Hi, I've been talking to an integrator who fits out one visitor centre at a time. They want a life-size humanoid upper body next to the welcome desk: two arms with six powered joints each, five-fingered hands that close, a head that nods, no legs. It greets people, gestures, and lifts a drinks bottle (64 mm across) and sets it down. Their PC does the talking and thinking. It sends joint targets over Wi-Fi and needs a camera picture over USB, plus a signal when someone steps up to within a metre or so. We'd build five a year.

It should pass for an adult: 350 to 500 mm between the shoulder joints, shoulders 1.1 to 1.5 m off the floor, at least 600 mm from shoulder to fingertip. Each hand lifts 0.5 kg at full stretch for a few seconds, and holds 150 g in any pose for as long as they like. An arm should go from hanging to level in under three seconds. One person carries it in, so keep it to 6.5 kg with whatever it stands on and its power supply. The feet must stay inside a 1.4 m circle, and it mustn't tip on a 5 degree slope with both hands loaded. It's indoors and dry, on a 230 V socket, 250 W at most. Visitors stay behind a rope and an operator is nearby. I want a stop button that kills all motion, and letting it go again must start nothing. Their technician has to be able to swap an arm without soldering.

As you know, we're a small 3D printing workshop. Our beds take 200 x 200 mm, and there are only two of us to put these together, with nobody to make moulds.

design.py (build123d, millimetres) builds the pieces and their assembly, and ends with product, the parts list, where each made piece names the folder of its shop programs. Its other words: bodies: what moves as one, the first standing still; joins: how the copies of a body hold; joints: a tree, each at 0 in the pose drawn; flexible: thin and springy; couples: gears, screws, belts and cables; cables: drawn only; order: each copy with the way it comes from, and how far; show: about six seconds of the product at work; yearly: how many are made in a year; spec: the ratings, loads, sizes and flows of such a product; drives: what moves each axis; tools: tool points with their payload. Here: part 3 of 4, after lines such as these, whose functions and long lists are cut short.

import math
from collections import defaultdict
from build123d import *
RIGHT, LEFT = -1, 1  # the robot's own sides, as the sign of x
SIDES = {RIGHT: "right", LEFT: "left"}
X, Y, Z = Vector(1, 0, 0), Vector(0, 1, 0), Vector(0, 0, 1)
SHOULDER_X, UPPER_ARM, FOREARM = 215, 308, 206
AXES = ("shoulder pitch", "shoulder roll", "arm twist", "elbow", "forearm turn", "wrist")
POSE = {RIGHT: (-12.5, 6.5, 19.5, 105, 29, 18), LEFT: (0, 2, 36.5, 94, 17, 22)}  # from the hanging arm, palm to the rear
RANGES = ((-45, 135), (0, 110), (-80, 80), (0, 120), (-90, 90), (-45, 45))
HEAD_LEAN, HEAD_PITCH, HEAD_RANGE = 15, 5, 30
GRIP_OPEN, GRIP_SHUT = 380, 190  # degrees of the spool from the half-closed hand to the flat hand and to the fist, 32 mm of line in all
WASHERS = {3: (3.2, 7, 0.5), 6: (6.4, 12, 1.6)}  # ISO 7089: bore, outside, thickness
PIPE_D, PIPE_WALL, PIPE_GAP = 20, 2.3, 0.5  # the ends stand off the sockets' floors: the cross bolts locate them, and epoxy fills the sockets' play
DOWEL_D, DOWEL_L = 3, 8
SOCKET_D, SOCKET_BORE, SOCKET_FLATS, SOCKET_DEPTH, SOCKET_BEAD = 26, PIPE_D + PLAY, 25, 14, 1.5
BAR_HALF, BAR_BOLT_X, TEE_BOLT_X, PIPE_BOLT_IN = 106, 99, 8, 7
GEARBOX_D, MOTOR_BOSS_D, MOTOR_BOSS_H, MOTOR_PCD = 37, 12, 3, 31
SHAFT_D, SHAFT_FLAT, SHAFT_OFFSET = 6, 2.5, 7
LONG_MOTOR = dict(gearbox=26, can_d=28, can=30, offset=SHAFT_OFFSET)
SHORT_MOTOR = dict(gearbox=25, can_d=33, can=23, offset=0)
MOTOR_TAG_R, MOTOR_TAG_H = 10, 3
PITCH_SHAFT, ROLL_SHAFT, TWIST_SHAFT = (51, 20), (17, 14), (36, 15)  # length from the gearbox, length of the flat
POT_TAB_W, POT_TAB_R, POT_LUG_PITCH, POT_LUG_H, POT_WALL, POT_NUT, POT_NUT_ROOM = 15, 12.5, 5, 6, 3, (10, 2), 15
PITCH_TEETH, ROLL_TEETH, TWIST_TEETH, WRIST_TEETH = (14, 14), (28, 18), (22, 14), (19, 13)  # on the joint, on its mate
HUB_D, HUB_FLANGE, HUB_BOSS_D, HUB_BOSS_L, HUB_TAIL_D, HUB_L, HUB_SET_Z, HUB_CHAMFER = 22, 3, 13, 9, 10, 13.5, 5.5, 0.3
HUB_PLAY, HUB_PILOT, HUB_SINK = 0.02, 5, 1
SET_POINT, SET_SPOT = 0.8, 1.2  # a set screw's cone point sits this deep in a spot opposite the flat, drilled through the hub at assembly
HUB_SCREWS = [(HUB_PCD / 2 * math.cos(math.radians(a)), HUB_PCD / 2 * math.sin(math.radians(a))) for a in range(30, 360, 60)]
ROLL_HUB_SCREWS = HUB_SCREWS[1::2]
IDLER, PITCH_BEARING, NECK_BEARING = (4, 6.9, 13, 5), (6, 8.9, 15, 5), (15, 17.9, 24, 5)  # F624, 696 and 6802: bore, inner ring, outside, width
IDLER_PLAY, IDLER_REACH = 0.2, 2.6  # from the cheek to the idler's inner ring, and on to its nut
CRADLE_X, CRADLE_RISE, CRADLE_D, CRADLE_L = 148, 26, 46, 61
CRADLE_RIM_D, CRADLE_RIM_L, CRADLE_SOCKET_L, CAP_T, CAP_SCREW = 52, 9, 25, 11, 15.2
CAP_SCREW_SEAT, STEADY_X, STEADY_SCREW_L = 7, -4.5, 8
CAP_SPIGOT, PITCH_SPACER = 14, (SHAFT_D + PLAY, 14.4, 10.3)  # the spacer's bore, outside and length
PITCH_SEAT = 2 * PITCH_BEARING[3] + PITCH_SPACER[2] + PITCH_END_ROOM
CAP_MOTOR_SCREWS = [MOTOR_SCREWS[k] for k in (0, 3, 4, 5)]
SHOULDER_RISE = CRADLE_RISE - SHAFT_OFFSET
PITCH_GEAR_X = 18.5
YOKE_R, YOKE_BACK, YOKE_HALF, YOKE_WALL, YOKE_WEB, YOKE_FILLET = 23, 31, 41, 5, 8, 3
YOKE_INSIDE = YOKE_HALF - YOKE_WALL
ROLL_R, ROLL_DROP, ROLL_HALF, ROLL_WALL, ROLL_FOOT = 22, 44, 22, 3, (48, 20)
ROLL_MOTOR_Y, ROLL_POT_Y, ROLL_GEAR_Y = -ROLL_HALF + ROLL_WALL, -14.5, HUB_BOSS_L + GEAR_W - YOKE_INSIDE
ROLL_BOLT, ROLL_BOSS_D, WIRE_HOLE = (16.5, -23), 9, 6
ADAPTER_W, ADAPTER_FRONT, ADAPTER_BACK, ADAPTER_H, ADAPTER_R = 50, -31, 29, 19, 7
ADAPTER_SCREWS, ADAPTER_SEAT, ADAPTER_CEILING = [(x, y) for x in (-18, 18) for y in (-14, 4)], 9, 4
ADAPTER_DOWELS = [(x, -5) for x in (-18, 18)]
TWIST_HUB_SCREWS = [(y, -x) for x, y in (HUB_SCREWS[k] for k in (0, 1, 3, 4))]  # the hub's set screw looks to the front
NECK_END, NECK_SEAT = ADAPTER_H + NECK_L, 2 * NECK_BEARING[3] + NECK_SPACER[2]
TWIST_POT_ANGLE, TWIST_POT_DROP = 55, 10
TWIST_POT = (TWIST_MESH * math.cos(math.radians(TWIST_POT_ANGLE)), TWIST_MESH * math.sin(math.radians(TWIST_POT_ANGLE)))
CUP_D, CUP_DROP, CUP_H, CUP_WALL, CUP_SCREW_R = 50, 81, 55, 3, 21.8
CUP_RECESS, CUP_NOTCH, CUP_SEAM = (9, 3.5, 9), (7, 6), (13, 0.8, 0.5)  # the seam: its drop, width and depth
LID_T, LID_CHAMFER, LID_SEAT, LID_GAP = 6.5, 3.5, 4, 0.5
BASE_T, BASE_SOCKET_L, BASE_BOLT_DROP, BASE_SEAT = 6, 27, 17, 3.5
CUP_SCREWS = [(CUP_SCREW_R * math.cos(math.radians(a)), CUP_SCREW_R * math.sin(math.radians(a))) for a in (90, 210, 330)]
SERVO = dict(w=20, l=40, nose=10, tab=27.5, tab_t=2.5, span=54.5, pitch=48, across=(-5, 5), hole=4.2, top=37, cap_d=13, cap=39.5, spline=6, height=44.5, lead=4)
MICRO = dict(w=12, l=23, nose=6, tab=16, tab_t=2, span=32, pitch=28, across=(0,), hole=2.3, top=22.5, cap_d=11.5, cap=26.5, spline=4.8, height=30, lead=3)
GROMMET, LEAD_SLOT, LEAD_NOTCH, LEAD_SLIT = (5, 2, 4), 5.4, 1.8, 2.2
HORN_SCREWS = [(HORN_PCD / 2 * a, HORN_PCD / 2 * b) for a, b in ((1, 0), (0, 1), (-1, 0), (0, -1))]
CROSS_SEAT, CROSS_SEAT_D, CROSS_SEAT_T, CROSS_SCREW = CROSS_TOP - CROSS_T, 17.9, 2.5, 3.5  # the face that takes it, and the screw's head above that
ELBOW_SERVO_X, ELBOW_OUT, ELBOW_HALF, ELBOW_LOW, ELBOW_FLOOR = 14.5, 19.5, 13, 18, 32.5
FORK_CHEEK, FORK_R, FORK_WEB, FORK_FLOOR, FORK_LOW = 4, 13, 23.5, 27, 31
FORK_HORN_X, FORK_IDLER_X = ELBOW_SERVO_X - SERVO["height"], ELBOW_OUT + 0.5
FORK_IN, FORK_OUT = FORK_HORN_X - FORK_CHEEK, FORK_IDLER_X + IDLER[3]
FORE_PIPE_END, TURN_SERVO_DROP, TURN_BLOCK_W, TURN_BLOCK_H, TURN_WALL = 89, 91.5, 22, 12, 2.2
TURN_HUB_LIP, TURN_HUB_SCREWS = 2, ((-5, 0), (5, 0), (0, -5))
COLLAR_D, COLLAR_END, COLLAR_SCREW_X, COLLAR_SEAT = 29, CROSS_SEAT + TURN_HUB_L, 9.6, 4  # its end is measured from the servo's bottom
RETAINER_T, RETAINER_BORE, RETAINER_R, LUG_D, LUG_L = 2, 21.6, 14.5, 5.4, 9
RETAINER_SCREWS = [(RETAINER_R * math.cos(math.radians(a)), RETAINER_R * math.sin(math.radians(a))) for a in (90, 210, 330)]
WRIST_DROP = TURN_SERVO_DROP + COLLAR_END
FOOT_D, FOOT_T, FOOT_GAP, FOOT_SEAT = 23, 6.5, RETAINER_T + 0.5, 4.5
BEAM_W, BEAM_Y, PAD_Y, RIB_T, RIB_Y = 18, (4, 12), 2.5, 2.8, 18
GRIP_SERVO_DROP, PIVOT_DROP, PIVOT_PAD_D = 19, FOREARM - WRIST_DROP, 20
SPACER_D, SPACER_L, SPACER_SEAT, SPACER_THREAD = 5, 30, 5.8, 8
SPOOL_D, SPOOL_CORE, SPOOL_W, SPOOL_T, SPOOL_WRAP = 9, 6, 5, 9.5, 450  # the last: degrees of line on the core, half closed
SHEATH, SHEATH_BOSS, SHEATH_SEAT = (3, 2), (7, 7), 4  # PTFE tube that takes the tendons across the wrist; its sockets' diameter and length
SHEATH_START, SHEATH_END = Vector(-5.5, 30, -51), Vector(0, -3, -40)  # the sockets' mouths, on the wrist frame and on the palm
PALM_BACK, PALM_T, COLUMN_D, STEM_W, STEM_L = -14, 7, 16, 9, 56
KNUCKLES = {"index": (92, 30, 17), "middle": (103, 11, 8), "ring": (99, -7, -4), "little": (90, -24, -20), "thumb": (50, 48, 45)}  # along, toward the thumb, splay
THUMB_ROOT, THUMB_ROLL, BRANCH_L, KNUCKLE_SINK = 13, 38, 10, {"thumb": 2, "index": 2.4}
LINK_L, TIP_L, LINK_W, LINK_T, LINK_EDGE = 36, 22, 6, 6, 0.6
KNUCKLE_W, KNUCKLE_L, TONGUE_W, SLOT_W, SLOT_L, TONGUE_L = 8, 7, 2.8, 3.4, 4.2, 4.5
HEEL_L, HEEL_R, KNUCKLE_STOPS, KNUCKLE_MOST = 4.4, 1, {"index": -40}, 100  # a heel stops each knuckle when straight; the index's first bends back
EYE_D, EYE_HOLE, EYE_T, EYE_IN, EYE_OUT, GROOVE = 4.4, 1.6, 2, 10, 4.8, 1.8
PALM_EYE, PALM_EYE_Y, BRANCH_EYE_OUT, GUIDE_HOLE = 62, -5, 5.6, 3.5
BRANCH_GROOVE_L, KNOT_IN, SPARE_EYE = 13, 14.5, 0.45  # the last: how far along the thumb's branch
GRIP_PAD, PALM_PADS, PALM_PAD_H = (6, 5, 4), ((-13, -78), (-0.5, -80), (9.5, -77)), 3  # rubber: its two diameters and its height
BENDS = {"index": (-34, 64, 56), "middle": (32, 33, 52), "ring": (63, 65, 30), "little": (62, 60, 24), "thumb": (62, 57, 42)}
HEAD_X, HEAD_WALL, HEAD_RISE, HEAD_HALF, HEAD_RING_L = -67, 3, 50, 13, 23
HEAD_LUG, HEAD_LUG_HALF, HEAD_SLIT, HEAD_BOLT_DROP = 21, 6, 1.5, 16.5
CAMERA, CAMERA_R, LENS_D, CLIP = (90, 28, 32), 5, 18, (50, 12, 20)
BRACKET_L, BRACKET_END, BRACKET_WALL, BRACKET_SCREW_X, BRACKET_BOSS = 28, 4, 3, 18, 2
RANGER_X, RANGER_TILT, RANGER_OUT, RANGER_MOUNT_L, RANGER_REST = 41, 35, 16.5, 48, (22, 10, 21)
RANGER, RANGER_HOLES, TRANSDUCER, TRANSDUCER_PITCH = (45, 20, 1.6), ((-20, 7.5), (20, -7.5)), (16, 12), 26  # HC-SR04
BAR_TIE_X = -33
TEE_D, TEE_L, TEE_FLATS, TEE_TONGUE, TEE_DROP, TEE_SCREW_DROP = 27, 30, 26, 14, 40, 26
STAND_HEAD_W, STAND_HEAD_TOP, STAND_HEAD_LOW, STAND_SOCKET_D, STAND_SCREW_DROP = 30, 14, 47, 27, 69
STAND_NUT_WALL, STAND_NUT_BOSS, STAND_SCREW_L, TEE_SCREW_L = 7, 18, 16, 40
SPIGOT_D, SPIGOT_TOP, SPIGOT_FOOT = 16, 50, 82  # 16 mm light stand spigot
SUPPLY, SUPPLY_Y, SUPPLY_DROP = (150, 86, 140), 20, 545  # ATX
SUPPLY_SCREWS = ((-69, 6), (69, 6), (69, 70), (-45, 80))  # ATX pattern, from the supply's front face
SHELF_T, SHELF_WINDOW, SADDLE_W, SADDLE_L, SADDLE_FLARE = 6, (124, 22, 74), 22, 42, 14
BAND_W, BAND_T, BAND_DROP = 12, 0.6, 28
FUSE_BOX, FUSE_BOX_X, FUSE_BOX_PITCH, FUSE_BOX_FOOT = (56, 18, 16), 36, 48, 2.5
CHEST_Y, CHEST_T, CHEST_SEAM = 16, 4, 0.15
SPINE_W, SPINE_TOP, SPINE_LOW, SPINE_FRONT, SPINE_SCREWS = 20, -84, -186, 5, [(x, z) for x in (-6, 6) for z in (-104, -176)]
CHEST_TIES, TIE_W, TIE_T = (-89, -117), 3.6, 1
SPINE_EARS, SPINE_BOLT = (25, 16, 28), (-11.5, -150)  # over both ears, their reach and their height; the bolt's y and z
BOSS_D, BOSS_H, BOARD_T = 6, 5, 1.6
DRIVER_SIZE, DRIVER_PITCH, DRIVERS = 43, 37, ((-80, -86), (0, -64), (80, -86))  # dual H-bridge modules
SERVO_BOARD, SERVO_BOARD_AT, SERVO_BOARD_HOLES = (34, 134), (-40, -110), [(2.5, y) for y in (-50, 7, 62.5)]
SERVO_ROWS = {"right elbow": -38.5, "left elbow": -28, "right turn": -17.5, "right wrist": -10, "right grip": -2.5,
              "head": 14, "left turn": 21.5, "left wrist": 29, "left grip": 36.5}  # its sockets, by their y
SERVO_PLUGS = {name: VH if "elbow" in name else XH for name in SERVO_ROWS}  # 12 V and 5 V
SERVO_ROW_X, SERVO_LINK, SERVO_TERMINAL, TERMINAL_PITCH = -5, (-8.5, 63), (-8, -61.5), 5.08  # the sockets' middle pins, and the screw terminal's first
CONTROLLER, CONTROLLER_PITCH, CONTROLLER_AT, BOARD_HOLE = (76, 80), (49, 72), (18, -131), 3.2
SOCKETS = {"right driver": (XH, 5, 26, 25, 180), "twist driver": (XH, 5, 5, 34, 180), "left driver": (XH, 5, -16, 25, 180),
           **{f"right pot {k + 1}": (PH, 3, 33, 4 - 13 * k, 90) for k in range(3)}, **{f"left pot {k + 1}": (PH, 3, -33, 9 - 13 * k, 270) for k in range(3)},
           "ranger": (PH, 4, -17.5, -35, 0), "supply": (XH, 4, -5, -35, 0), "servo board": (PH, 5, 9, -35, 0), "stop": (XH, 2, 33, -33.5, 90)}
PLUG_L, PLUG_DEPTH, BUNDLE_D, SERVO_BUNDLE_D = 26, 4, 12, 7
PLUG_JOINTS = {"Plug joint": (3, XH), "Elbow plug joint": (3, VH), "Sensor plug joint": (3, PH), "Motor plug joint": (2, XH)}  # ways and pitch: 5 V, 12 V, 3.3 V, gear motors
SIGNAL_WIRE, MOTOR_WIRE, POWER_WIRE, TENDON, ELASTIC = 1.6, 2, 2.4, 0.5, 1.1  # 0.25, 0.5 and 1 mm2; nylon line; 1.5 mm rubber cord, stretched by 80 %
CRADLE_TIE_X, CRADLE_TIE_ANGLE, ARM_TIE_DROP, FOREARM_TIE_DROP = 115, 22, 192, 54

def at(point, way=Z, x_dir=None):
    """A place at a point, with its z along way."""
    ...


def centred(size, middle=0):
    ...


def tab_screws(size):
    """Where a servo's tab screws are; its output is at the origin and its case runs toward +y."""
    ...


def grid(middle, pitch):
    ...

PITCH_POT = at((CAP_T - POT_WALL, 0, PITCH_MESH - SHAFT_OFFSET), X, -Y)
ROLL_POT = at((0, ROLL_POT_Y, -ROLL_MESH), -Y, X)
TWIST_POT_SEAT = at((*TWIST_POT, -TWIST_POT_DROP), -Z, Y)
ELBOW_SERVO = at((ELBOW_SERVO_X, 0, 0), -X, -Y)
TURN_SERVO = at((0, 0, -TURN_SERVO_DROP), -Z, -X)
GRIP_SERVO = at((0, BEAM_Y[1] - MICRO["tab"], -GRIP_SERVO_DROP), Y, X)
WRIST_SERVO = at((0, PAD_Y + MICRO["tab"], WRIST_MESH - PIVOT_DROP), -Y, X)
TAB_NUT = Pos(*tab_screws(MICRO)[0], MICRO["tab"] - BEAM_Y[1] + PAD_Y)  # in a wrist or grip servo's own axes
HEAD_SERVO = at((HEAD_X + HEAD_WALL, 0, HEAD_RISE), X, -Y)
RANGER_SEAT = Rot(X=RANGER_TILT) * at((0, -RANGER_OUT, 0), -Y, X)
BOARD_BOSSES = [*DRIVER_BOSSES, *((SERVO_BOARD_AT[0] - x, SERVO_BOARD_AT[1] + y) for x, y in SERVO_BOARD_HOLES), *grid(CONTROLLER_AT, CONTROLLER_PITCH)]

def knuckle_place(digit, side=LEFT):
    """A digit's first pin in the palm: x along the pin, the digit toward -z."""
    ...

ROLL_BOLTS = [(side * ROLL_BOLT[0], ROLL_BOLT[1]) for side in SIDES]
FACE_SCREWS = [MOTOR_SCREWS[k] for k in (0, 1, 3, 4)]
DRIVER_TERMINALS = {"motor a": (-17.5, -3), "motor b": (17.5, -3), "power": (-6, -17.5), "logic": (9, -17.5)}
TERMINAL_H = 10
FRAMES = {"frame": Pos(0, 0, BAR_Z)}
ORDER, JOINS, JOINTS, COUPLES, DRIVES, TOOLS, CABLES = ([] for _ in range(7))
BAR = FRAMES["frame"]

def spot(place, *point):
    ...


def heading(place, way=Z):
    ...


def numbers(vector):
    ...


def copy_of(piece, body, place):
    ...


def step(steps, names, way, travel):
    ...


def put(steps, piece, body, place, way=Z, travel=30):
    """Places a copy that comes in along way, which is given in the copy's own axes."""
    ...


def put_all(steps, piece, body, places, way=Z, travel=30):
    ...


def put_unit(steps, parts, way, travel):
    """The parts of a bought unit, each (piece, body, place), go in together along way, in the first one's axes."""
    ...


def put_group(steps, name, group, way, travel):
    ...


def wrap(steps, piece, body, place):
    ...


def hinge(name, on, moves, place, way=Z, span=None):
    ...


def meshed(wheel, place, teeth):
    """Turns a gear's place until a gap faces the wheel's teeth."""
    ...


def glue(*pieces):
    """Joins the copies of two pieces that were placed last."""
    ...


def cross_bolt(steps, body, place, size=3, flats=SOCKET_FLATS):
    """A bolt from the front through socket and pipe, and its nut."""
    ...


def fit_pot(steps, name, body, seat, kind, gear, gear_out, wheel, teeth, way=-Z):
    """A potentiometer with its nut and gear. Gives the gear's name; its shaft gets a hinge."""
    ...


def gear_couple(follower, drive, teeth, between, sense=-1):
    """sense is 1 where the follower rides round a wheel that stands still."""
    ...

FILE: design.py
def fit_bearing(steps, kind, place, outer, inner, way=Z, travel=20):
    """A ball bearing; outer and inner are the bodies of its rings. Gives both rings."""
    return put_unit(steps, [(f"{kind} outer ring", outer, place), (f"{kind} inner ring", inner, place)], way, travel)


def fit_idler(steps, place, on, moves, holder):
    """A flanged bearing from the outside of a cheek, whose inner face is this place, and the screw that holds its inner ring."""
    JOINS.append([fit_bearing(steps, "Idler", place, moves, on)[0], holder, "press"])
    put(steps, "Idler screw", on, place * Pos(0, 0, IDLER[3]))


def fit_set_screw(steps, body, hub, length):
    put(steps, f"Set screw M4x{length}", body, hub * at((SHAFT_D / 2 - SET_SPOT + length, 0, -HUB_SET_Z), X), travel=35)


def fit_servo(steps, kind, body, moves, seat, output, end=1, nut=False):
    """A servo in its seat, with tapping screws in the tab at one end, and perhaps a screw and nut at the other. output: its spline's place."""
    sizes, screw = (SERVO, "Tapping screw 2.9x9.5") if kind in ("Elbow", "Head") else (MICRO, "Tapping screw 2.2x6.5")
    pair = put_unit(steps, [(f"{kind} servo", body, seat), (f"{kind} servo output", moves, output)], Z, 50)
    tabs = {way: [seat * Pos(x, y, sizes["tab"] + sizes["tab_t"]) for x, y in tab_screws(sizes) if y * way > 0] for way in (-1, 1)}
    put_all(steps, screw, body, tabs[end])
    if nut:
        put(steps, "Nut M2", body, seat * TAB_NUT, -Z, 10)
        put_all(steps, "Pan screw M2x12", body, tabs[-end])
    return pair


def fit_on_horn(steps, piece, body, output, screw="Pan screw M2x8", seat=CROSS_SCREW):
    """A micro servo's splined horn, a piece that is keyed on the horn's arms, and the screw that clamps both."""
    put(steps, "Servo horn", body, output, travel=12)
    name = put(steps, piece, body, output * Pos(0, 0, CROSS_SEAT), travel=12)
    put(steps, screw, body, output * Pos(0, 0, CROSS_SEAT + seat))
    return name


def drive(joint, by, rating):
    DRIVES.append({"joint": joint, "by": list(by), **dict(zip(("rated", "peak", "speed"), rating))})


# N m rated, N m peak and degrees a second
# The gear motors' figures are their gearboxes' limits, for steady and for short-time duty; the bridges' current limit keeps them under the second.
GEAR_MOTOR, ELBOW_RATING, HEAD_RATING, MICRO_RATING = (2.5, 6, 45), (1.8, 5.4, 60), (0.3, 0.9, 120), (0.13, 0.4, 180)
WRIST_RATING = (*(round(0.92 * torque * WRIST_TEETH[0] / WRIST_TEETH[1], 2) for torque in MICRO_RATING[:2]), MICRO_RATING[2])
GRIP_RATING = (*MICRO_RATING[:2], 360)  # on the spool's core, 40 N of line and 120 N at stall


def arm_frames(side):
    pitch, roll, twist, elbow, turn, wrist = POSE[side]
    frames = [BAR * Pos(side * SHOULDER_X, 0, SHOULDER_RISE) * Rot(X=-pitch)]
    for move in (Rot(Y=-side * roll), Rot(Z=-side * twist), Pos(0, 0, -UPPER_ARM) * Rot(X=-elbow), Rot(Z=side * turn), Pos(0, 0, -FOREARM) * Rot(Y=side * wrist)):
        frames.append(frames[-1] * move)
    return frames


LINKS = ("yoke", "shoulder", "upper arm", "forearm", "wrist frame", "palm")
ABOUT = {RIGHT: Rot(Z=180), LEFT: Location()}  # turns a piece that both sides share
for side, word in SIDES.items():
    bodies = [f"{word} {link}" for link in LINKS]
    FRAMES.update(zip(bodies, arm_frames(side)))
    for axis, on, moves, way, span, now in zip(AXES, ["frame", *bodies], bodies, (-X, -side * Y, -side * Z, -X, side * Z, side * Y), RANGES, POSE[side]):
        hinge(f"{word} {axis}", on, moves, FRAMES[moves], way, (span[0] - now, span[1] - now))


def cradle_place(side):
    return BAR * Pos(side * CRADLE_X, 0, CRADLE_RISE) * ABOUT[side]


def pitch_hub_place(side):
    return FRAMES[f"{SIDES[side]} yoke"] * at((side * (HUB_SINK - YOKE_BACK), 0, 0), side * X, Y)


def pitch_motor_place(side):
    return cradle_place(side) * at((-CAP_SPIGOT, 0, -SHAFT_OFFSET), X, Y)


def build_cradle(side):
    """The pitch drive. Gives its steps and the potentiometer's gear."""
    word, place, steps, core = SIDES[side], cradle_place(side), [], []
    yoke, motor_place = f"{word} yoke", pitch_motor_place(side)
    cap = put(core, "Cradle cap", "frame", place)
    shoulder = motor_place * Pos(0, 0, CAP_SPIGOT + CAP_T - PITCH_SEAT)
    rear = fit_bearing(core, "Pitch", shoulder, "frame", yoke, travel=25)
    put(core, "Pitch spacer", yoke, shoulder * Pos(0, 0, PITCH_BEARING[3]), travel=20)
    outers, inners = zip(rear, fit_bearing(core, "Pitch", shoulder * Pos(0, 0, PITCH_BEARING[3] + PITCH_SPACER[2]), "frame", yoke))
    pinion = fit_pot(core, f"{word} pitch pot", "frame", place * PITCH_POT, "Long", "Small pot gear", PITCH_GEAR_X - CAP_T + POT_WALL, pitch_hub_place(side), PITCH_TEETH, -Y)
    # The shaft is pressed in against a tube anvil on the front inner ring, until the gearbox meets the spigot.
    motor = put_unit(core, [("Pitch motor", "frame", motor_place), ("Pitch motor shaft", yoke, pitch_hub_place(side) * Pos(0, 0, -PITCH_SHAFT[0]))], -Z, 60)
    drive(f"{word} shoulder pitch", motor, GEAR_MOTOR)
    JOINS.extend([*([outer, cap, "press"] for outer in outers), *([inner, motor[1], "press"] for inner in inners)])
    put_all(core, "Pan screw M3x30", "frame", [place * at((CAP_T, y, z), X) for y, z in CAP_MOTOR_SCREWS], travel=35)
    put(steps, "Cradle", "frame", place)
    put_group(steps, f"{word} pitch drive", core, side * X, 85)
    put_all(steps, "Tapping screw 2.9x16", "frame", [place * at((CAP_SCREW_SEAT, y, z), X) for y, z in grid((0, 0), (2 * CAP_SCREW, 2 * CAP_SCREW))])
    for way in (Z, -Z):
        put(steps, "Tapping screw 2.9x8", "frame", place * at(X * STEADY_X + way * (GEARBOX_D / 2 + STEADY_SCREW_L), way), travel=12)
    return steps, pinion

def build_roll_body(side, hub):
    """The roll drive, with the adapter under it."""
    word, steps, adapter = SIDES[side], [], []
    yoke, body, arm = (f"{word} {link}" for link in LINKS[:3])
    place = FRAMES[body]
    box = put(steps, "Roll body", body, place)
    wheel_place = hub * Pos(0, 0, -YOKE_INSIDE - ROLL_GEAR_Y)
    motor = put_unit(steps, [("Roll motor", body, place * at((0, ROLL_MOTOR_Y, 0), -Y, X)), ("Roll motor shaft", yoke, hub * Pos(0, 0, -ROLL_SHAFT[0]))], -Z, 65)
    drive(f"{word} shoulder roll", motor, GEAR_MOTOR)
    put_all(steps, "Countersunk screw M3x8", body, [place * at((x, -ROLL_HALF, z), -Y) for x, z in FACE_SCREWS])
    pinion = fit_pot(steps, f"{word} roll pot", body, place * ROLL_POT, "Short", "Large pot gear", ROLL_POT_Y - ROLL_GEAR_Y, wheel_place, ROLL_TEETH)
    geared = []
    flange = put(geared, "Flange hub", yoke, hub)
    wheel = put(geared, "Roll gear", yoke, wheel_place, -Z, 10)
    JOINS.append([wheel, flange, "press"])
    put_group(steps, f"{word} roll hub", geared, heading(hub), 30)
    gear_couple(f"{word} roll pot", f"{word} shoulder roll", ROLL_TEETH, [pinion, wheel], 1)
    fit_set_screw(steps, yoke, hub, 5)
    cap, cover = [], []
    put(cap, "Roll cap", body, place)
    put(cap, "Idler nut", body, place * at((0, YOKE_INSIDE - IDLER_PLAY - IDLER_REACH, 0), -Y, X), travel=15)
    put_group(steps, f"{word} roll cap", cap, heading(place, Y), 20)
    lid = put(cover, "Roll cover", body, place)
    JOINS.extend([insert, lid, "press"] for insert in put_all(cover, "Insert M3", body, [place * at((x, -ROLL_HALF, z), Y) for x, z in ROLL_BOLTS], travel=10))
    put_group(steps, f"{word} roll cover", cover, heading(place, -Y), 20)
    put_all(steps, "Cap screw M3x50", body, [place * at((x, ROLL_HALF + ROLL_WALL, z), Y) for x, z in ROLL_BOLTS], travel=55)

    top = place * Pos(0, 0, -ROLL_DROP)
    JOINS.extend([dowel, box, "press"] for dowel in put_all(steps, "Dowel", body, [top * Pos(x, y, -DOWEL_L / 2) for x, y in ADAPTER_DOWELS], -Z, 10))
    holder = put(adapter, "Adapter", body, top)
    put(adapter, "Flange hub", body, twist_hub_place(side), -Z)
    put_all(adapter, "Countersunk screw M3x8", body, [top * Pos(x, y, 0) for x, y in TWIST_HUB_SCREWS])
    neck = top * Pos(0, 0, -NECK_END)
    upper = fit_bearing(adapter, "Neck", neck * Pos(0, 0, NECK_SEAT - NECK_BEARING[3]), body, arm, -Z)
    put(adapter, "Neck spacer", body, neck * Pos(0, 0, NECK_BEARING[3]), -Z, 15)
    outers, inners = zip(upper, fit_bearing(adapter, "Neck", neck, body, arm, -Z))
    JOINS.extend([outer, holder, "press"] for outer in outers)
    pinion = fit_pot(adapter, f"{word} twist pot", body, top * TWIST_POT_SEAT, "Long", "Small pot gear", NECK_END + LID_GAP - TWIST_POT_DROP, cup_place(side), TWIST_TEETH)
    put_group(steps, f"{word} adapter", adapter, heading(place, -Z), 20)
    put_all(steps, "Tapping screw 2.9x19", body, [top * at((x, y, -ADAPTER_SEAT), -Z) for x, y in ADAPTER_SCREWS])
    return steps, pinion, inners


def twist_hub_place(side):
    return FRAMES[f"{SIDES[side]} shoulder"] * at((0, 0, -ROLL_DROP - ADAPTER_CEILING), Z, -Y)


def cup_place(side):
    return FRAMES[f"{SIDES[side]} upper arm"] * Pos(0, 0, -CUP_DROP)


def elbow_place(side):
    return FRAMES[f"{SIDES[side]} upper arm"] * Pos(0, 0, -UPPER_ARM)


def build_cup(side):
    word, steps, place = SIDES[side], [], cup_place(side)
    arm, base = f"{word} upper arm", place * Pos(0, 0, -CUP_H)
    put(steps, "Twist cup", arm, place)
    shaft = twist_hub_place(side) * Pos(0, 0, -TWIST_SHAFT[0])
    drive(f"{word} arm twist", put_unit(steps, [("Twist motor", arm, place * Pos(0, 0, -CUP_WALL)), ("Twist motor shaft", f"{word} shoulder", shaft)], -Z, 90), GEAR_MOTOR)
    put_all(steps, "Countersunk screw M3x8", arm, [place * Pos(x, y, 0) for x, y in FACE_SCREWS])
    lid = put(steps, "Cup lid", arm, place, travel=35)
    put_all(steps, "Tapping screw 2.9x13", arm, [place * Pos(x, y, LID_SEAT) for x, y in CUP_SCREWS])
    put(steps, "Cup base", arm, base, -Z)
    put_all(steps, "Tapping screw 2.9x16", arm, [base * at((x, y, -BASE_SEAT), -Z) for x, y in CUP_SCREWS])
    put(steps, "Upper arm pipe", arm, elbow_place(side) * Pos(0, 0, ELBOW_FLOOR), -Z, 40)
    glue("Upper arm pipe", "Cup base")
    cross_bolt(steps, arm, base * Pos(0, 0, -BASE_T - BASE_BOLT_DROP))
    return steps, lid


def build_elbow(side):
    word, steps = SIDES[side], []
    arm, forearm = f"{word} upper arm", f"{word} forearm"
    housing, fork = elbow_place(side) * ABOUT[side], FRAMES[forearm] * ABOUT[side]
    put(steps, "Elbow housing", arm, housing)
    put(steps, "Idler nut", arm, housing * at((FORK_IDLER_X - IDLER_PLAY - IDLER_REACH, 0, 0), -X, Y), travel=40)
    drive(f"{word} elbow", fit_servo(steps, "Elbow", arm, forearm, housing * ELBOW_SERVO, fork * ELBOW_SERVO, end=-1), ELBOW_RATING)
    holder = put(steps, "Elbow fork", forearm, fork, -Z, 45)
    put_all(steps, "Pan screw M3x8", forearm, [fork * at((FORK_IN, y, z), -X) for y, z in HORN_SCREWS])
    fit_idler(steps, fork * at((FORK_IDLER_X - IDLER_PLAY, 0, 0), X), arm, forearm, holder)
    put(steps, "Forearm pipe", forearm, FRAMES[forearm] * Pos(0, 0, -FORE_PIPE_END), -Z)
    glue("Forearm pipe", "Elbow fork")
    cross_bolt(steps, forearm, FRAMES[forearm] * Pos(0, 0, -FORK_FLOOR - PIPE_BOLT_IN))
    return steps


def wrist_place(side):
    return FRAMES[f"{SIDES[side]} wrist frame"] * Pos(0, 0, -WRIST_DROP)


def build_hand(side):
    """The palm and its five digits, each of three pinned links that follow the spool from straight to the fist."""
    word, steps = SIDES[side], []
    hand = put(steps, f"{word.capitalize()} palm", f"{word} palm", FRAMES[f"{word} palm"])
    for x, z in PALM_PADS:
        put(steps, "Grip pad", f"{word} palm", FRAMES[f"{word} palm"] * at((side * x, PALM_BACK + PALM_T + PALM_PAD_H, z), -Y), -Z, 8)
        glue("Grip pad", f"{word.capitalize()} palm")
    for digit in ("middle", "index", "thumb", "ring", "little"):
        on, fork, place = f"{word} palm", hand, FRAMES[f"{word} palm"] * knuckle_place(digit, side)
        pin_side = side * (-1 if digit in ("index", "thumb") else 1)
        for k, bend, stop in zip((1, 2, 3), BENDS[digit], (KNUCKLE_STOPS.get(digit, 0), 0, 0)):
            body, bent = f"{word} {digit} {k}", place * Rot(X=bend)
            link = put(steps, "Fingertip" if k == 3 else "Finger link", body, bent, -Z, 10)
            pin = put(steps, "Knuckle pin", on, place * at((-pin_side * KNUCKLE_W / 2, 0, 0), pin_side * X), travel=KNUCKLE_W + 1)
            JOINS.append([pin, fork, "press"])
            hinge(body, on, body, place, X, (stop - bend, KNUCKLE_MOST - bend))
            if bend > 0:
                COUPLES.append({"follows": body, "drive": f"{word} grip", "ratio": bend / GRIP_OPEN, "cable": True})
            else:
                JOINTS[-1]["after"] = {f"{word} arm twist": -POSE[side][2], f"{word} grip": -GRIP_OPEN}
            FRAMES[body], on, fork, place = bent, body, link, bent * Pos(0, 0, -LINK_L)
        put(steps, "Grip pad", body, bent * at((0, LINK_T / 2, LINK_W / 2 - TIP_L), -Y), -Z, 3)
        glue("Grip pad", "Fingertip")
    TOOLS.append({"on": hand, "at": numbers(spot(FRAMES[f"{word} palm"], 0, 5, -75)), "payload_kg": 0.5})
    return steps


def build_wrist(side):
    word, steps, place = SIDES[side], [], wrist_place(side)
    forearm, frame, hand = (f"{word} {link}" for link in LINKS[3:])
    block_place = FRAMES[forearm]
    seat, output = block_place * TURN_SERVO, FRAMES[frame] * at((0, 0, -TURN_SERVO_DROP), -Z, X)
    put(steps, "Turn block", forearm, block_place)
    pair = fit_servo(steps, "Micro", forearm, frame, seat, output)
    drive(f"{word} forearm turn", pair, MICRO_RATING)
    collar = put(steps, "Turn collar", forearm, seat)
    put_all(steps, "Tapping screw 2.2x9.5", forearm, [seat * Pos(x, 0, MICRO["tab"] + COLLAR_SEAT) for x in centred(2 * COLLAR_SCREW_X)])
    hub = fit_on_horn(steps, "Turn hub", frame, output)
    outer, inner = fit_bearing(steps, "Neck", place, forearm, frame, -Z)
    JOINS.extend([[outer, collar, "press"], [inner, hub, "press"]])
    put(steps, "Bearing retainer", forearm, seat * Pos(0, 0, COLLAR_END), travel=10)
    put_all(steps, "Tapping screw 2.2x9.5", forearm, [seat * Pos(x, y, COLLAR_END + RETAINER_T) for x, y in RETAINER_SCREWS], travel=11)
    put(steps, "Wrist frame", frame, place, -Z)
    put_all(steps, "Tapping screw 2.2x9.5", frame, [place * at((x, y, -FOOT_SEAT), -Z) for x, y in TURN_HUB_SCREWS], travel=13)

    seat = place * GRIP_SERVO
    FRAMES[f"{word} spool"] = output = seat * Rot(Z=SPOOL_WRAP - 180)
    pair = fit_servo(steps, "Grip", frame, f"{word} spool", seat, output, nut=True)
    fit_on_horn(steps, "Spool", f"{word} spool", output, "Pan screw M2x12", SPOOL_T)
    hinge(f"{word} grip", frame, f"{word} spool", seat, Z, (-GRIP_OPEN, GRIP_SHUT))
    drive(f"{word} grip", pair, GRIP_RATING)

    seat, wheel_place = place * WRIST_SERVO, FRAMES[hand] * at((0, PALM_BACK, 0), -Y, X)
    output = meshed(wheel_place, seat, WRIST_TEETH)
    pair = fit_servo(steps, "Micro", frame, f"{word} wrist pinion", seat, output, nut=True)
    pinion = fit_on_horn(steps, "Wrist pinion", f"{word} wrist pinion", output)
    hinge(f"{word} wrist pinion", frame, f"{word} wrist pinion", seat)
    drive(f"{word} wrist", pair, WRIST_RATING)

    pivot = lambda y, way=-Y: place * at((0, y, -PIVOT_DROP), way)
    top = BEAM_Y[0] + SPACER_SEAT - SPACER_L
    put_group(steps, f"{word} hand", build_hand(side), heading(FRAMES[hand], -Z), 40)
    wheel = put(steps, "Wrist gear", hand, wheel_place, travel=12)
    glue("Wrist gear", f"{word.capitalize()} palm")
    gear_couple(f"{word} wrist pinion", f"{word} wrist", WRIST_TEETH, [pinion, wheel])
    put(steps, "Wrist spacer", frame, pivot(BEAM_Y[0] + SPACER_SEAT), travel=35)
    put(steps, "Pan screw M3x6", frame, pivot(BEAM_Y[1], Y), travel=10)
    put(steps, "Washer M3", frame, pivot(top), travel=10)
    put(steps, "Pan screw M3x6", frame, pivot(top - 0.5), travel=10)
    return steps


def build_arm(side, pitch_pinion):
    word, steps = SIDES[side], []
    yoke, body, arm, forearm = (f"{word} {link}" for link in LINKS[:4])
    place, hub = FRAMES[yoke], pitch_hub_place(side)
    holder = put(steps, "Yoke", yoke, place * Rot(Y=90 - 90 * side))
    put(steps, "Flange hub", yoke, hub, -Z)
    put_all(steps, "Pan screw M3x8", yoke, [hub * Pos(x, y, YOKE_WALL - HUB_SINK) for x, y in HUB_SCREWS], travel=60)
    sleeve = put(steps, "Hub sleeve", yoke, hub * Pos(0, 0, -HUB_SINK), -Z)
    gear_couple(f"{word} pitch pot", f"{word} shoulder pitch", PITCH_TEETH, [pitch_pinion, sleeve])
    roll_hub = place * at((0, -YOKE_INSIDE, 0), -Y, X)
    roll, pinion, inners = build_roll_body(side, roll_hub)
    put_group(steps, f"{word} roll drive", roll, side * X, 60)
    put_all(steps, "Pan screw M3x8", yoke, [roll_hub * Pos(x, y, YOKE_WALL) for x, y in ROLL_HUB_SCREWS])
    fit_idler(steps, place * at((0, YOKE_INSIDE - IDLER_PLAY, 0), Y), body, yoke, holder)
    cup, lid = build_cup(side)
    put_group(steps, f"{word} twist drive", cup, heading(FRAMES[body], -Z), 35)
    JOINS.extend([inner, lid, "press"] for inner in inners)
    gear_couple(f"{word} twist pot", f"{word} arm twist", TWIST_TEETH, [pinion, lid])
    fit_set_screw(steps, body, twist_hub_place(side), 5)
    put_group(steps, f"{word} elbow", build_elbow(side), heading(FRAMES[arm], -Z), 25)
    glue("Upper arm pipe", "Elbow housing")
    cross_bolt(steps, arm, elbow_place(side) * Pos(0, 0, ELBOW_FLOOR + PIPE_BOLT_IN))
    put_group(steps, f"{word} wrist", build_wrist(side), heading(FRAMES[forearm], -Z), 25)
    glue("Forearm pipe", "Turn block")
    cross_bolt(steps, forearm, FRAMES[forearm] * Pos(0, 0, PIPE_BOLT_IN - FORE_PIPE_END))
    return steps


HEAD_MOUNT = BAR * Rot(X=HEAD_LEAN)
FRAMES["head"] = HEAD_MOUNT * Pos(HEAD_X + HEAD_WALL + SERVO["height"], 0, HEAD_RISE) * Rot(X=-HEAD_LEAN - HEAD_PITCH)
RANGER_PLACE = BAR * Pos(RANGER_X, 0, 0) * RANGER_SEAT
SUPPLY_PLACE = BAR * Pos(0, SUPPLY_Y, -SUPPLY_DROP)
FUSE_PLACE = SUPPLY_PLACE * Pos(FUSE_BOX_X, SHELF_WINDOW[1] / 2, SHELF_T)


def on_chest(middle, lift=BOSS_H):
    """A board's place behind the chest, with its parts to the rear."""
    return BAR * at((middle[0], CHEST_Y + CHEST_T + lift, middle[1]), Y, -X)


def build_head():
    steps, bracket, place = [], [], FRAMES["head"]
    mount = put(steps, "Head mount", "frame", HEAD_MOUNT)
    pair = fit_servo(steps, "Head", "frame", "head", HEAD_MOUNT * HEAD_SERVO, place * at((-SERVO["height"], 0, 0), X, -Y))
    hinge("head tilt", "frame", "head", place, -X, (-HEAD_RANGE - HEAD_PITCH, HEAD_RANGE - HEAD_PITCH))
    drive("head tilt", pair, HEAD_RATING)
    sleeve = put(bracket, "Camera bracket", "head", place)
    JOINS.append([put(bracket, "Insert M3", "head", place * at((BRACKET_SCREW_X, CAMERA[1] / 2 + BRACKET_WALL + BRACKET_BOSS, 0), Y), travel=10), sleeve, "press"])
    put_group(steps, "camera bracket", bracket, X, 15)
    put_all(steps, "Countersunk screw M3x8", "head", [place * at((BRACKET_END, y, z), X) for y, z in HORN_SCREWS])
    put(steps, "Webcam", "head", place * Pos(BRACKET_END, 0, 0), X)
    put(steps, "Pan screw M3x6", "head", place * at((BRACKET_SCREW_X, CAMERA[1] / 2 + 6, 0), Y))
    return steps, mount


def build_ranger():
    steps, place = [], BAR * Pos(RANGER_X, 0, 0)
    mount = put(steps, "Ranger mount", "frame", place)
    JOINS.append([put(steps, "Insert M3", "frame", place * at((0, SOCKET_D / 2 + 2, 0), Y), travel=10), mount, "press"])
    put_unit(steps, [("Ranger board", "frame", RANGER_PLACE), *(("Transducer", "frame", RANGER_PLACE * Pos(x, 0, RANGER[2])) for x in centred(TRANSDUCER_PITCH))], Z, 15)
    put_all(steps, "Tapping screw 2.2x6.5", "frame", [RANGER_PLACE * Pos(x, y, RANGER[2]) for x, y in RANGER_HOLES])
    return steps


def build_chest():
    steps = []
    spine = put(steps, "Chest spine", "frame", BAR)
    for word in SIDES.values():
        put(steps, f"{word.capitalize()} chest plate", "frame", BAR * Pos(0, CHEST_Y, 0), Y, 10)
    put_all(steps, "Tapping screw 2.9x9.5", "frame", [on_chest(point, 0) for point in SPINE_SCREWS])
    put_all(steps, "Motor driver", "frame", [on_chest(middle) for middle in DRIVERS])
    put(steps, "Servo board", "frame", on_chest(SERVO_BOARD_AT))
    put(steps, "Controller board", "frame", on_chest(CONTROLLER_AT))
    put_all(steps, "Tapping screw 2.9x8", "frame", [on_chest(point, BOSS_H + BOARD_T) for point in BOARD_BOSSES])
    return steps, spine


def build_robot():
    stand = put(ORDER, "Light stand", "frame", BAR)
    shelves, supply = [BAR * Pos(0, 0, top) for top in (-SUPPLY_DROP - SUPPLY[2], SHELF_T - SUPPLY_DROP)], []
    put(supply, "Supply", "frame", SUPPLY_PLACE)
    brackets = [put(supply, "Supply bracket", "frame", shelves[0], -Z)]
    put_all(supply, "Supply screw", "frame", [SUPPLY_PLACE * at((x, y, -SUPPLY[2] - SHELF_T), -Z) for x, y in SUPPLY_SCREWS])
    brackets.append(put(supply, "Supply bracket", "frame", shelves[1], Z, 50))
    put_group(ORDER, "supply", supply, Y, 40)
    for bracket, place in zip(brackets, shelves):
        band = wrap(ORDER, "Band clamp", "frame", place * Pos(0, 0, -BAND_DROP))
        JOINS.extend([[band, stand, "clamp"], [band, bracket, "clamp"]])
    put(ORDER, "Fuse box", "frame", FUSE_PLACE)
    put_all(ORDER, "Tapping screw 2.9x8", "frame", [FUSE_PLACE * Pos(x, 0, FUSE_BOX_FOOT) for x in centred(FUSE_BOX_PITCH)])

    head, half = [], STAND_HEAD_W / 2
    put(head, "Stand head", "frame", BAR)
    put(head, "Washer M6", "frame", BAR * at((0, -half - WASHERS[6][2], -STAND_SCREW_DROP), Y, Z), -X, 25)
    put(head, "Nut M6", "frame", BAR * at((0, -half, -STAND_SCREW_DROP), Y, Z), -X, 25)
    put_group(ORDER, "stand head", head, Z, 40)
    put(ORDER, "Short wing screw", "frame", BAR * at((0, -SPIGOT_D / 2 - STAND_SCREW_L, -STAND_SCREW_DROP), -Y, X))

    bar = []
    tube = put(bar, "Shoulder bar", "frame", BAR * at((-BAR_HALF, 0, 0), X, -Z))
    put(bar, "Bar tee", "frame", BAR, X, 130)
    glue("Shoulder bar", "Bar tee")
    for side in SIDES:
        cross_bolt(bar, "frame", BAR * Pos(side * TEE_BOLT_X, 0, 0), 4, TEE_FLATS)
    put_group(bar, "ranger", build_ranger(), X, 100)
    put(bar, "Pan screw M3x6", "frame", BAR * at((RANGER_X, PIPE_D / 2 + 6, 0), Y))
    steps, mount = build_head()
    put_group(bar, "head", steps, -X, 190)
    bolt = HEAD_MOUNT * Pos(HEAD_X + HEAD_RING_L / 2, 0, -HEAD_BOLT_DROP)
    put(bar, "Pan screw M3x16", "frame", bolt * at((0, -HEAD_LUG_HALF, 0), -Y))
    put(bar, "Nut M3", "frame", bolt * at((0, HEAD_LUG_HALF, 0), Y, X), travel=10)
    JOINS.append([mount, tube, "clamp"])
    pinions = {}
    for side, word in SIDES.items():
        steps, pinions[side] = build_cradle(side)
        put_group(bar, f"{word} cradle", steps, side * X, 40)
        glue("Shoulder bar", "Cradle")
        cross_bolt(bar, "frame", BAR * Pos(side * BAR_BOLT_X, 0, 0), 4, TEE_FLATS)
    put_group(ORDER, "shoulders", bar, Z, 35)
    put(ORDER, "Long wing screw", "frame", BAR * at((0, -half, -TEE_SCREW_DROP), -Y, (X - 3 * Z).normalized()), travel=45)
    put(ORDER, "Washer M6", "frame", BAR * at((0, half, -TEE_SCREW_DROP), Y, Z), travel=15)
    put(ORDER, "Nut M6", "frame", BAR * at((0, half + WASHERS[6][2], -TEE_SCREW_DROP), Y, Z), travel=15)

    steps, spine = build_chest()
    put_group(ORDER, "chest", steps, Y, 40)
    put(ORDER, "Pan screw M3x35", "frame", BAR * at((SPINE_EARS[0] / 2, *SPINE_BOLT), X), travel=40)
    put(ORDER, "Lock nut M3", "frame", BAR * at((-SPINE_EARS[0] / 2, *SPINE_BOLT), -X, Z), travel=15)  # run up only until the ears grip
    for z in CHEST_TIES:
        tie = wrap(ORDER, "Chest tie", "frame", BAR * Pos(0, 0, z))
        JOINS.extend([[tie, stand, "tie"], [tie, spine, "tie"]])
    for side, word in SIDES.items():
        put_group(ORDER, f"{word} arm", build_arm(side, pinions[side]), side * X, 30)
        fit_set_screw(ORDER, f"{word} yoke", pitch_hub_place(side), 10)
    JOINS.append([wrap(ORDER, "Bar tie", "frame", BAR * at((BAR_TIE_X, 0, 0), X, Y)), tube, "tie"])


build_robot()


# ---------------------------------------------------------------- wires and tendons

COLOURS = {"black": "#17171a", "brown": "#7a3f28", "red": "#d23a2a", "orange": "#f08438", "yellow": "#e6d04a", "green": "#3aa868",
           "blue": "#2f62cc", "teal": "#2a9ab4", "violet": "#7454b0", "grey": "#9a9aa2", "white": "#f0f0ec"}
SERVO_LEAD = ("brown", "red", "orange")
# The harness's way from the chest's slanted slot to the elbow: link, point in that link, and how far its wires fan out there
TRUNK = {RIGHT: [("frame", (-80, 32, -141), 1), ("frame", (-81, 12, -140), 1), ("frame", (-75, -3, -120), 2), ("frame", (-72, -12, -84), 2.2), ("frame", (-76, -26, -34), 1.4),
                 ("frame", (-92, -32, 4), 2), ("cradle", None, 1), ("frame", (-141, -24, 62), 1.8), ("yoke", (33, -8, 55), 2), ("yoke", (-19, -41, 29), 1),
                 ("shoulder", (-37, -40, -12), 1.5), ("shoulder", (-34, -40, -52), 1), ("upper arm", (-31, -35, -90), 1.8), ("upper arm", (-17, -33, -135), 1.5),
                 ("upper arm", (-2, -22, -170), 1.3), ("pipe", -115, 1), ("upper arm", (-26, -12, -235), 1.2), ("upper arm", (-37, -8, -268), 1)],
         LEFT: [("frame", (79, 32, -141), 1), ("frame", (80, 12, -140), 1), ("frame", (78, -3, -118), 1.6), ("frame", (74, -12, -76), 1.6), ("frame", (78, -26, -32), 1.4),
                ("frame", (89, -32, 10), 2), ("cradle", None, 1), ("frame", (148, -26, 58), 1.4), ("yoke", (-22, -24, 40), 1.2), ("yoke", (23, -46, 25), 1),
                ("shoulder", (42, -39, -12), 1.4), ("shoulder", (43, -36, -52), 1), ("upper arm", (44, -54, -88), 1.8), ("upper arm", (18, -42, -122), 1.8),
                ("upper arm", (1, -25, -160), 1.2), ("pipe", -83, 1), ("upper arm", (14, -17, -232), 1.3), ("upper arm", (36, -20, -269), 1)]}
# The loop over each shoulder hangs free, and gives the slack for its three axes.
AT_CRADLE, AT_SHOULDER, AT_ELBOW = 6, 11, 17
LOOSE_TIES = (9, AT_SHOULDER, AT_ELBOW)
# Leads in the harness: colours, wire, lane across and lane from the front
LEADS = {"elbow": (("green", "yellow", "blue"), SIGNAL_WIRE, 1, 0), "twist motor": (("teal", "blue"), MOTOR_WIRE, -1, 0),
         "turn": (SERVO_LEAD, SIGNAL_WIRE, -1, 1), "twist pot": (("white", "grey", "violet"), SIGNAL_WIRE, 1, 1),
         "grip": (("orange", "red", "brown"), SIGNAL_WIRE, 1, 2), "roll pot": (("black", "white", "green"), SIGNAL_WIRE, -1, 2),
         "wrist": (SERVO_LEAD, SIGNAL_WIRE, -1, 3), "roll motor": (("red", "black"), MOTOR_WIRE, 1, 3), "pitch pot": (("orange", "brown", "black"), SIGNAL_WIRE, 0, 4)}
LEFT_LAYERS = {"turn": 0, "grip": 0, "wrist": 1, "elbow": 2, "twist motor": 3}  # up to the left cradle the servo leads lie in front
# Plug joints in front of the harness: the point of its way at which each lies, and how far aside and onward from it
PLUGS = {RIGHT: {"turn": (2, 0, 0), "twist pot": (4, 0, 0), "grip": (7, 0, 0), "roll pot": (9, 0, -19), "elbow": (12, -10, 3)},
         LEFT: {"turn": (2, 0, 0), "grip": (7, 0, 0), "roll pot": (8, 0, 0), "wrist": (12, 2, 10), "elbow": (12, -21, 18)}}
# Those of the other leads lie behind it
REAR_PLUGS = {RIGHT: {"pitch pot": (4, -4, 0), "roll motor": (4, 5, 0), "twist motor": (3, 0, 0), "wrist": (16, 0, 0)},
              LEFT: {"pitch pot": (4, -4, 0), "roll motor": (4, 5, 0), "twist motor": (3, -4, 0), "twist pot": (3, 5, 0)}}
LANE, LAYER = 2.5, 1.9
# The slack of the outer bridges' supply wires hangs in loops beside the chest: x and z by bridge and pole
SLACK_Y, SLACK = 52, {(0, 1): ((-70, -186), (-89, -180), (-96, -157)), (0, -1): ((-88, -192), (-111, -186), (-116, -156), (-103, -134)),
                      (2, 1): ((100, -198), (121, -193), (126, -174), (114, -150)), (2, -1): ((116, -146), (146, -131), (154, -98), (136, -88))}


def node(body, *point, across=None, place=None):
    """A point of a cable's way, in a body's frame or in the given place; across is the step from one wire to the next."""
    place = place or FRAMES[body]
    return body, spot(place, *point), None if across is None else heading(place, across)


def courses(points):
    ways = [(b - a).normalized() for a, b in zip(points, points[1:])]
    return [(a + b).normalized() for a, b in zip([ways[0], *ways], [*ways, ways[-1]])]


def sideways(points, first=X):
    """A direction square to the way at each point, carried along without twist."""
    out = []
    for way in courses(points):
        first = (first - way * first.dot(way)).normalized()
        out.append(first)
    return out


def lay(colours, d, nodes, material="plastic"):
    """Wires side by side through the nodes."""
    points, steps, apart = [n[1] for n in nodes], [], nodes[0][2] or Vector(1, 0.1, 0.2)
    for (_, _, across), way in zip(nodes, courses(points)):
        if across is None:
            apart = (apart - way * apart.dot(way)).normalized() * d
        else:
            apart = across * math.copysign(1, across.dot(apart))
        steps.append(apart)
    for k, colour in enumerate(colours):
        line = [p + s * (k - (len(colours) - 1) / 2) for p, s in zip(points, steps)]
        CABLES.append({"d": d, "finish": f"{COLOURS[colour]} {material}", "through": [[n[0], numbers(p), numbers(w)] for n, p, w in zip(nodes, line, courses(line))]})


def terminal(place, x, y, z, across, out=10):
    """The first two nodes of a lead that rises from a board."""
    return [node("frame", x, y, z + rise, across=across, place=place) for rise in (0, out)]


def socket(name, out=16):
    pitch, pins, x, y, turn = SOCKETS[name]
    along = X.rotate(Axis.Z, turn) * pitch
    middle = Vector(x, y) + along * ((pins - 1) / 2)
    return terminal(on_chest(CONTROLLER_AT), middle.X, middle.Y, BOARD_T, along, out)


def bridge(index, name):
    return terminal(on_chest(DRIVERS[index]), *DRIVER_TERMINALS[name], BOARD_T + TERMINAL_H, {"power": X * 5, "logic": X * 2}.get(name, Y * 5), 20)


def servo_socket(name):
    return terminal(on_chest(SERVO_BOARD_AT), SERVO_ROW_X, SERVO_ROWS[name], BOARD_T, X * SERVO_PLUGS[name], 22)


def servo_supply(pair):
    """The first nodes of the 12 V pair (0) or the 5 V pair (1) at the servo board's screw terminal, whose two middle poles are ground."""
    x, y = SERVO_TERMINAL[0] + (2 * pair + 0.5) * TERMINAL_PITCH, SERVO_TERMINAL[1]
    return [node("frame", x, y - out, BOARD_T + up, across=X * (2 * pair - 1) * TERMINAL_PITCH, place=on_chest(SERVO_BOARD_AT)) for out, up in ((0, POWER_WIRE / 2), (7, 3), (18, 10))]


def servo_exit(body, seat, sizes, *points):
    """The last nodes of a servo's lead: points in the servo's own axes, and the place where it leaves the case."""
    end = -sizes["nose"] - GROMMET[1] if sizes is SERVO else 1 - sizes["nose"]
    return [node(body, *point, across=X * SIGNAL_WIRE, place=seat) for point in (*points, (0, end, sizes["lead"]))]


def plug_joint(lead, body, point, way, across, out):
    """Hangs a plug joint of its own kind in a lead. Gives the nodes at which the lead goes in, and those at which it comes out."""
    piece = {"elbow": "Elbow plug joint", "pot": "Sensor plug joint", "motor": "Motor plug joint"}.get(lead.split()[-1], "Plug joint")
    step(ORDER, [copy_of(piece, body, at(point, way, across))], out, 10)
    ends = [(body, point + way * end, across * PLUG_JOINTS[piece][1]) for end in sorted((*centred(PLUG_L + 2), *centred(PLUG_L - 2 * PLUG_DEPTH)))]
    return ends[:2], ends[2:]


def tie_on(piece, body, place, tube, d, bundle):
    """A tie round a tube and a bundle. Gives the middle of the bundle."""
    JOINS.append([wrap(ORDER, piece, body, place), tube, "tie"])
    return body, spot(place, (d + bundle) / 2, 0, 0)

def lay_harness(side):
    word, number = SIDES[side], 1 if side == RIGHT else 2
    body = lambda link: link if link == "frame" else f"{word} {link}"
    shoulder, arm, forearm, frame = (body(link) for link in LINKS[1:5])
    trunk = []
    for link, point, _ in TRUNK[side]:
        if link == "cradle":
            place = BAR * Pos(side * CRADLE_TIE_X, 0, CRADLE_RISE) * Rot(X=-CRADLE_TIE_ANGLE) * at((0, 0, 0), X, -Y)
            trunk.append(tie_on("Cradle tie", "frame", place, f"Cradle-{number}", CRADLE_D, BUNDLE_D + 4))
        elif link == "pipe":
            trunk.append(tie_on("Arm tie", arm, FRAMES[arm] * Pos(0, 0, -ARM_TIE_DROP) * Rot(Z=point), f"Upper arm pipe-{number}", PIPE_D, BUNDLE_D))
        else:
            trunk.append((body(link), spot(FRAMES[body(link)], *point)))
    points = [p for _, p in trunk]
    ways, acrosses = courses(points), sideways(points, side * X)
    for k in LOOSE_TIES:
        wrap(ORDER, "Bundle tie", trunk[k][0], at(points[k], ways[k], ways[k].cross(side * X).cross(ways[k])))
    tie_on("Forearm tie", forearm, FRAMES[forearm] * Pos(0, 0, -FOREARM_TIE_DROP) * Rot(Z=-90), f"Forearm pipe-{number}", PIPE_D, SERVO_BUNDLE_D)

    def along(name, far):
        """A lead's nodes in the harness: two lengths that meet in a plug joint."""
        _, d, lane, depth = LEADS[name]
        lengths, (plug_at, out, on) = [[]], {**PLUGS[side], **REAR_PLUGS[side]}[name]
        for k in range(far + 1):
            layer = LEFT_LAYERS.get(name, depth) if side == LEFT and k <= AT_CRADLE + 1 else depth
            fan, back = TRUNK[side][k][2], ways[k].cross(acrosses[k]) * side
            point = points[k] + acrosses[k] * (lane * LANE * fan + (fan - 1) * (layer % 2 - 0.5) * 2 * LANE) + back * ((layer - 1.7) * LAYER)
            if k == plug_at:
                if name in PLUGS[side]:
                    middle, free = point - back * ((layer + 3) * LAYER), -back
                else:
                    middle, free = points[k] + back * (4 * LAYER), ways[k]
                into, onward = plug_joint(name, trunk[k][0], middle + acrosses[k] * out + ways[k] * on, ways[k], acrosses[k] * side, free)
                lengths[-1] += into
                lengths.append(onward)
            if k != plug_at or k in LOOSE_TIES:
                lengths[-1] += [(trunk[k][0], point + ways[k] * end, acrosses[k] * d) for end in (centred(TIE_W) if k in LOOSE_TIES else (0,))]
        return lengths

    def run(name, start, far, end):
        behind = node("frame", side * 72, 58, -132 - 2 * LEADS[name][3])
        lengths = along(name, far)
        lengths[0][:0] = [*start, behind]
        lengths[-1] += end
        for nodes in lengths:
            lay(*LEADS[name][:2], nodes)

    def round_elbow(lane):
        """A loop outside the elbow, and on along the top of the forearm."""
        top = -PIPE_D / 2 - SERVO_BUNDLE_D / 2 + 1.5 * lane
        return [node(arm, side * (40 + 3 * lane), -14, 4 - UPPER_ARM), node(forearm, side * (30 + 2 * lane), -6 + 4 * lane, -37),
                node(forearm, side * 9, top - 3, -44), node(forearm, 0, top, -FOREARM_TIE_DROP, across=X * SIGNAL_WIRE), node(forearm, 3 * lane, -20, -72), node(forearm, 5 * lane, -18.5, -90)]

    driver = 0 if side == RIGHT else 2
    lug_y, lug_z = 1 - POT_TAB_R, -POT_LUG_H
    pot_end = lambda owner, seat, *out: [node(owner, *point, across=X * POT_LUG_PITCH, place=seat) for point in (*out, (0, lug_y, lug_z))]
    tags = lambda owner, seat, sizes, *out: [node(owner, x, y + sizes["offset"], z - sizes["gearbox"] - sizes["can"], across=X * wide, place=seat) for x, y, z, wide in (*out, (0, 0, -MOTOR_TAG_H + 0.5, 2 * MOTOR_TAG_R))]
    round_shoulder = lambda out: [node(shoulder, side * (35 + out), -18, -66), node(shoulder, side * (33 + out), 22, -62), node(shoulder, side * 18, 40 + out, -50)]

    outer, inner = ("motor b", "motor a") if side == RIGHT else ("motor a", "motor b")
    into, onward = plug_joint("pitch motor", "frame", spot(BAR, side * 94, 62, -62), Z, X, Y)
    lay(("red", "black"), MOTOR_WIRE, [*bridge(driver, outer), *into])
    lay(("red", "black"), MOTOR_WIRE, [*onward, node("frame", side * 74, 30, -8), node("frame", side * 73, 18, 16), *tags("frame", pitch_motor_place(side), LONG_MOTOR, (0, -1, -6, 2 * MOTOR_TAG_R))])
    run("pitch pot", socket(f"{word} pot 1"), AT_CRADLE, [node("frame", side * 133, -22, 48), *pot_end("frame", cradle_place(side) * PITCH_POT, (0, -22, -12), (0, -17, -6))])
    run("roll motor", bridge(driver, inner), AT_SHOULDER,
        [*round_shoulder(0), *tags(shoulder, FRAMES[shoulder] * at((0, ROLL_MOTOR_Y, 0), -Y, X), SHORT_MOTOR, (0, -34, -3, 10), (0, -20, -2, 2 * MOTOR_TAG_R))])
    run("roll pot", socket(f"{word} pot 2"), AT_SHOULDER, [*round_shoulder(2), *pot_end(shoulder, FRAMES[shoulder] * ROLL_POT, (0, -9.5, -48), (0, -9.5, -36))])
    notch = FRAMES[shoulder] * Pos(TWIST_POT[0] - POT_TAB_R + 2, 0, -ROLL_DROP - WIRE_HOLE / 2)
    run("twist pot", socket(f"{word} pot 3"), AT_SHOULDER, [*round_shoulder(4), *(node(shoulder, 0, y, 0, across=X * SIGNAL_WIRE, place=notch) for y in (ADAPTER_BACK + 6, TWIST_POT[1] + POT_LUG_PITCH))])
    floor = CUP_NOTCH[1] / 2 - CUP_DROP - CUP_H - 1
    run("twist motor", bridge(1, outer), AT_SHOULDER,
        [node(arm, side * (12 if side == RIGHT else 30), -42, -90), node(arm, -side * 6, -36, -116), node(arm, 0, -30, floor, across=X * MOTOR_WIRE),
         node(arm, 0, -17, floor, across=X * MOTOR_WIRE), node(arm, 0, 0, floor, across=X * 2 * MOTOR_TAG_R)])
    lead_x, lead_z = ELBOW_SERVO_X - SERVO["lead"], -SERVO["nose"] - GROMMET[1]
    behind_elbow = ((34, 12, 22), (18, 21, 0), (lead_x, ELBOW_HALF + 3, lead_z - 3), (lead_x, 5, lead_z - 3.5), (lead_x, 0, lead_z))
    run("elbow", servo_socket(f"{word} elbow"), AT_ELBOW, [node(arm, side * x, y, z, across=X * SIGNAL_WIRE, place=elbow_place(side)) for x, y, z in behind_elbow])
    run("turn", servo_socket(f"{word} turn"), AT_ELBOW, [*round_elbow(0), *servo_exit(forearm, FRAMES[forearm] * TURN_SERVO, MICRO, (0, -14, MICRO["lead"]))])
    for name, lane, seat, way in (("grip", -1, GRIP_SERVO, ((0, -9.5, -3), (0, -9, 2))), ("wrist", 1, WRIST_SERVO, ((14, 20, 18), (14, -6, 5), (7, -13, 3), (0, -10, 3)))):
        run(name, servo_socket(f"{word} {name}"), AT_ELBOW, [*round_elbow(lane), node(forearm, 10 * lane, -30, -118), node(frame, 7 * lane, -18, -WRIST_DROP - 8),
                                                             *servo_exit(frame, wrist_place(side) * seat, MICRO, *way)])


def lay_tendons(side):
    """A line from the spool closes each digit, and an elastic on its back opens it. The lines cross the wrist in a sheath, so its swing doesn't pull them."""
    word = SIDES[side]
    frame, hand, spool = f"{word} wrist frame", f"{word} palm", f"{word} spool"
    on_frame = lambda *point: node(frame, *point, place=wrist_place(side))
    sheath = [on_frame(SHEATH_START + Z * SHEATH_SEAT), on_frame(SHEATH_START - Z * 2), on_frame(0, 23, -PIVOT_DROP), node(hand, 0, 12, -19),
              node(hand, SHEATH_END + Z * 3), node(hand, SHEATH_END - Z * SHEATH_SEAT)]
    lay(("black",), SHEATH[0], sheath)
    for k, digit in enumerate(KNUCKLES):
        links, place = [f"{word} {digit} {n}" for n in (1, 2, 3)], FRAMES[hand] * knuckle_place(digit, side)
        r, level = (SPOOL_CORE + TENDON) / 2, CROSS_SEAT + CROSS_SEAT_T + (k + 1) * SPOOL_W / len(KNUCKLES) - TENDON / 2
        wound = [node(spool if turn < SPOOL_WRAP else frame, r, 0, level - TENDON * turn / SPOOL_WRAP, place=FRAMES[spool] * Rot(Z=-turn)) for turn in range(0, SPOOL_WRAP + 1, 45)]
        nodes = [*wound, on_frame(SHEATH_START + Z * (SHEATH_BOSS[1] + 1)), *sheath, node(hand, SHEATH_END - Z * (SHEATH_BOSS[1] + 1))]
        if digit != "thumb":
            nodes += [node(hand, side * (k - 1.5) * TENDON, PALM_EYE_Y, -PALM_EYE + end) for end in (1.5, -3.5)]
        nodes += [node(hand, 0, BRANCH_EYE_OUT, EYE_IN + 1 + end, place=place) for end in (2, -2)]
        cord = [node(hand, 0, y - KNUCKLE_SINK.get(digit, 0), z, place=place) for y, z in ((-3.6, KNUCKLE_L), (-3.8, SLOT_L))]
        for link, bend in zip(links, BENDS[digit]):
            tip = link == links[-1]
            if bend < 0:  # drawn over the knuckle
                nodes.append(node(link, 0, LINK_T / 2 + TENDON, 0, place=FRAMES[link] * Rot(X=-bend / 2)))
            nodes += [node(link, 0, EYE_OUT, -z) for z in ((EYE_IN - 2, EYE_IN + 3) if tip else (EYE_IN - 2, EYE_IN + 2, LINK_L - EYE_IN - 2, LINK_L - EYE_IN + 2))]
            cord.append(node(link, 0, -LINK_T / 2 - ELASTIC, 0, place=FRAMES[link] * Rot(X=-bend / 2)))
            cord += [node(link, 0, ELASTIC / 4 - LINK_T / 2, -z) for z in (KNUCKLE_L, KNOT_IN if tip else LINK_L - KNUCKLE_L)]
            if bend < 0:  # this length is tied round the link and stretched half as much, so the line holds the knuckle straight before it bends the others
                lay(("black",), ELASTIC, cord[:-1], "rubber")
                cord = cord[-2:]
        lay(("white",), TENDON, nodes, "nylon")
        lay(("black",), ELASTIC, cord, "rubber")
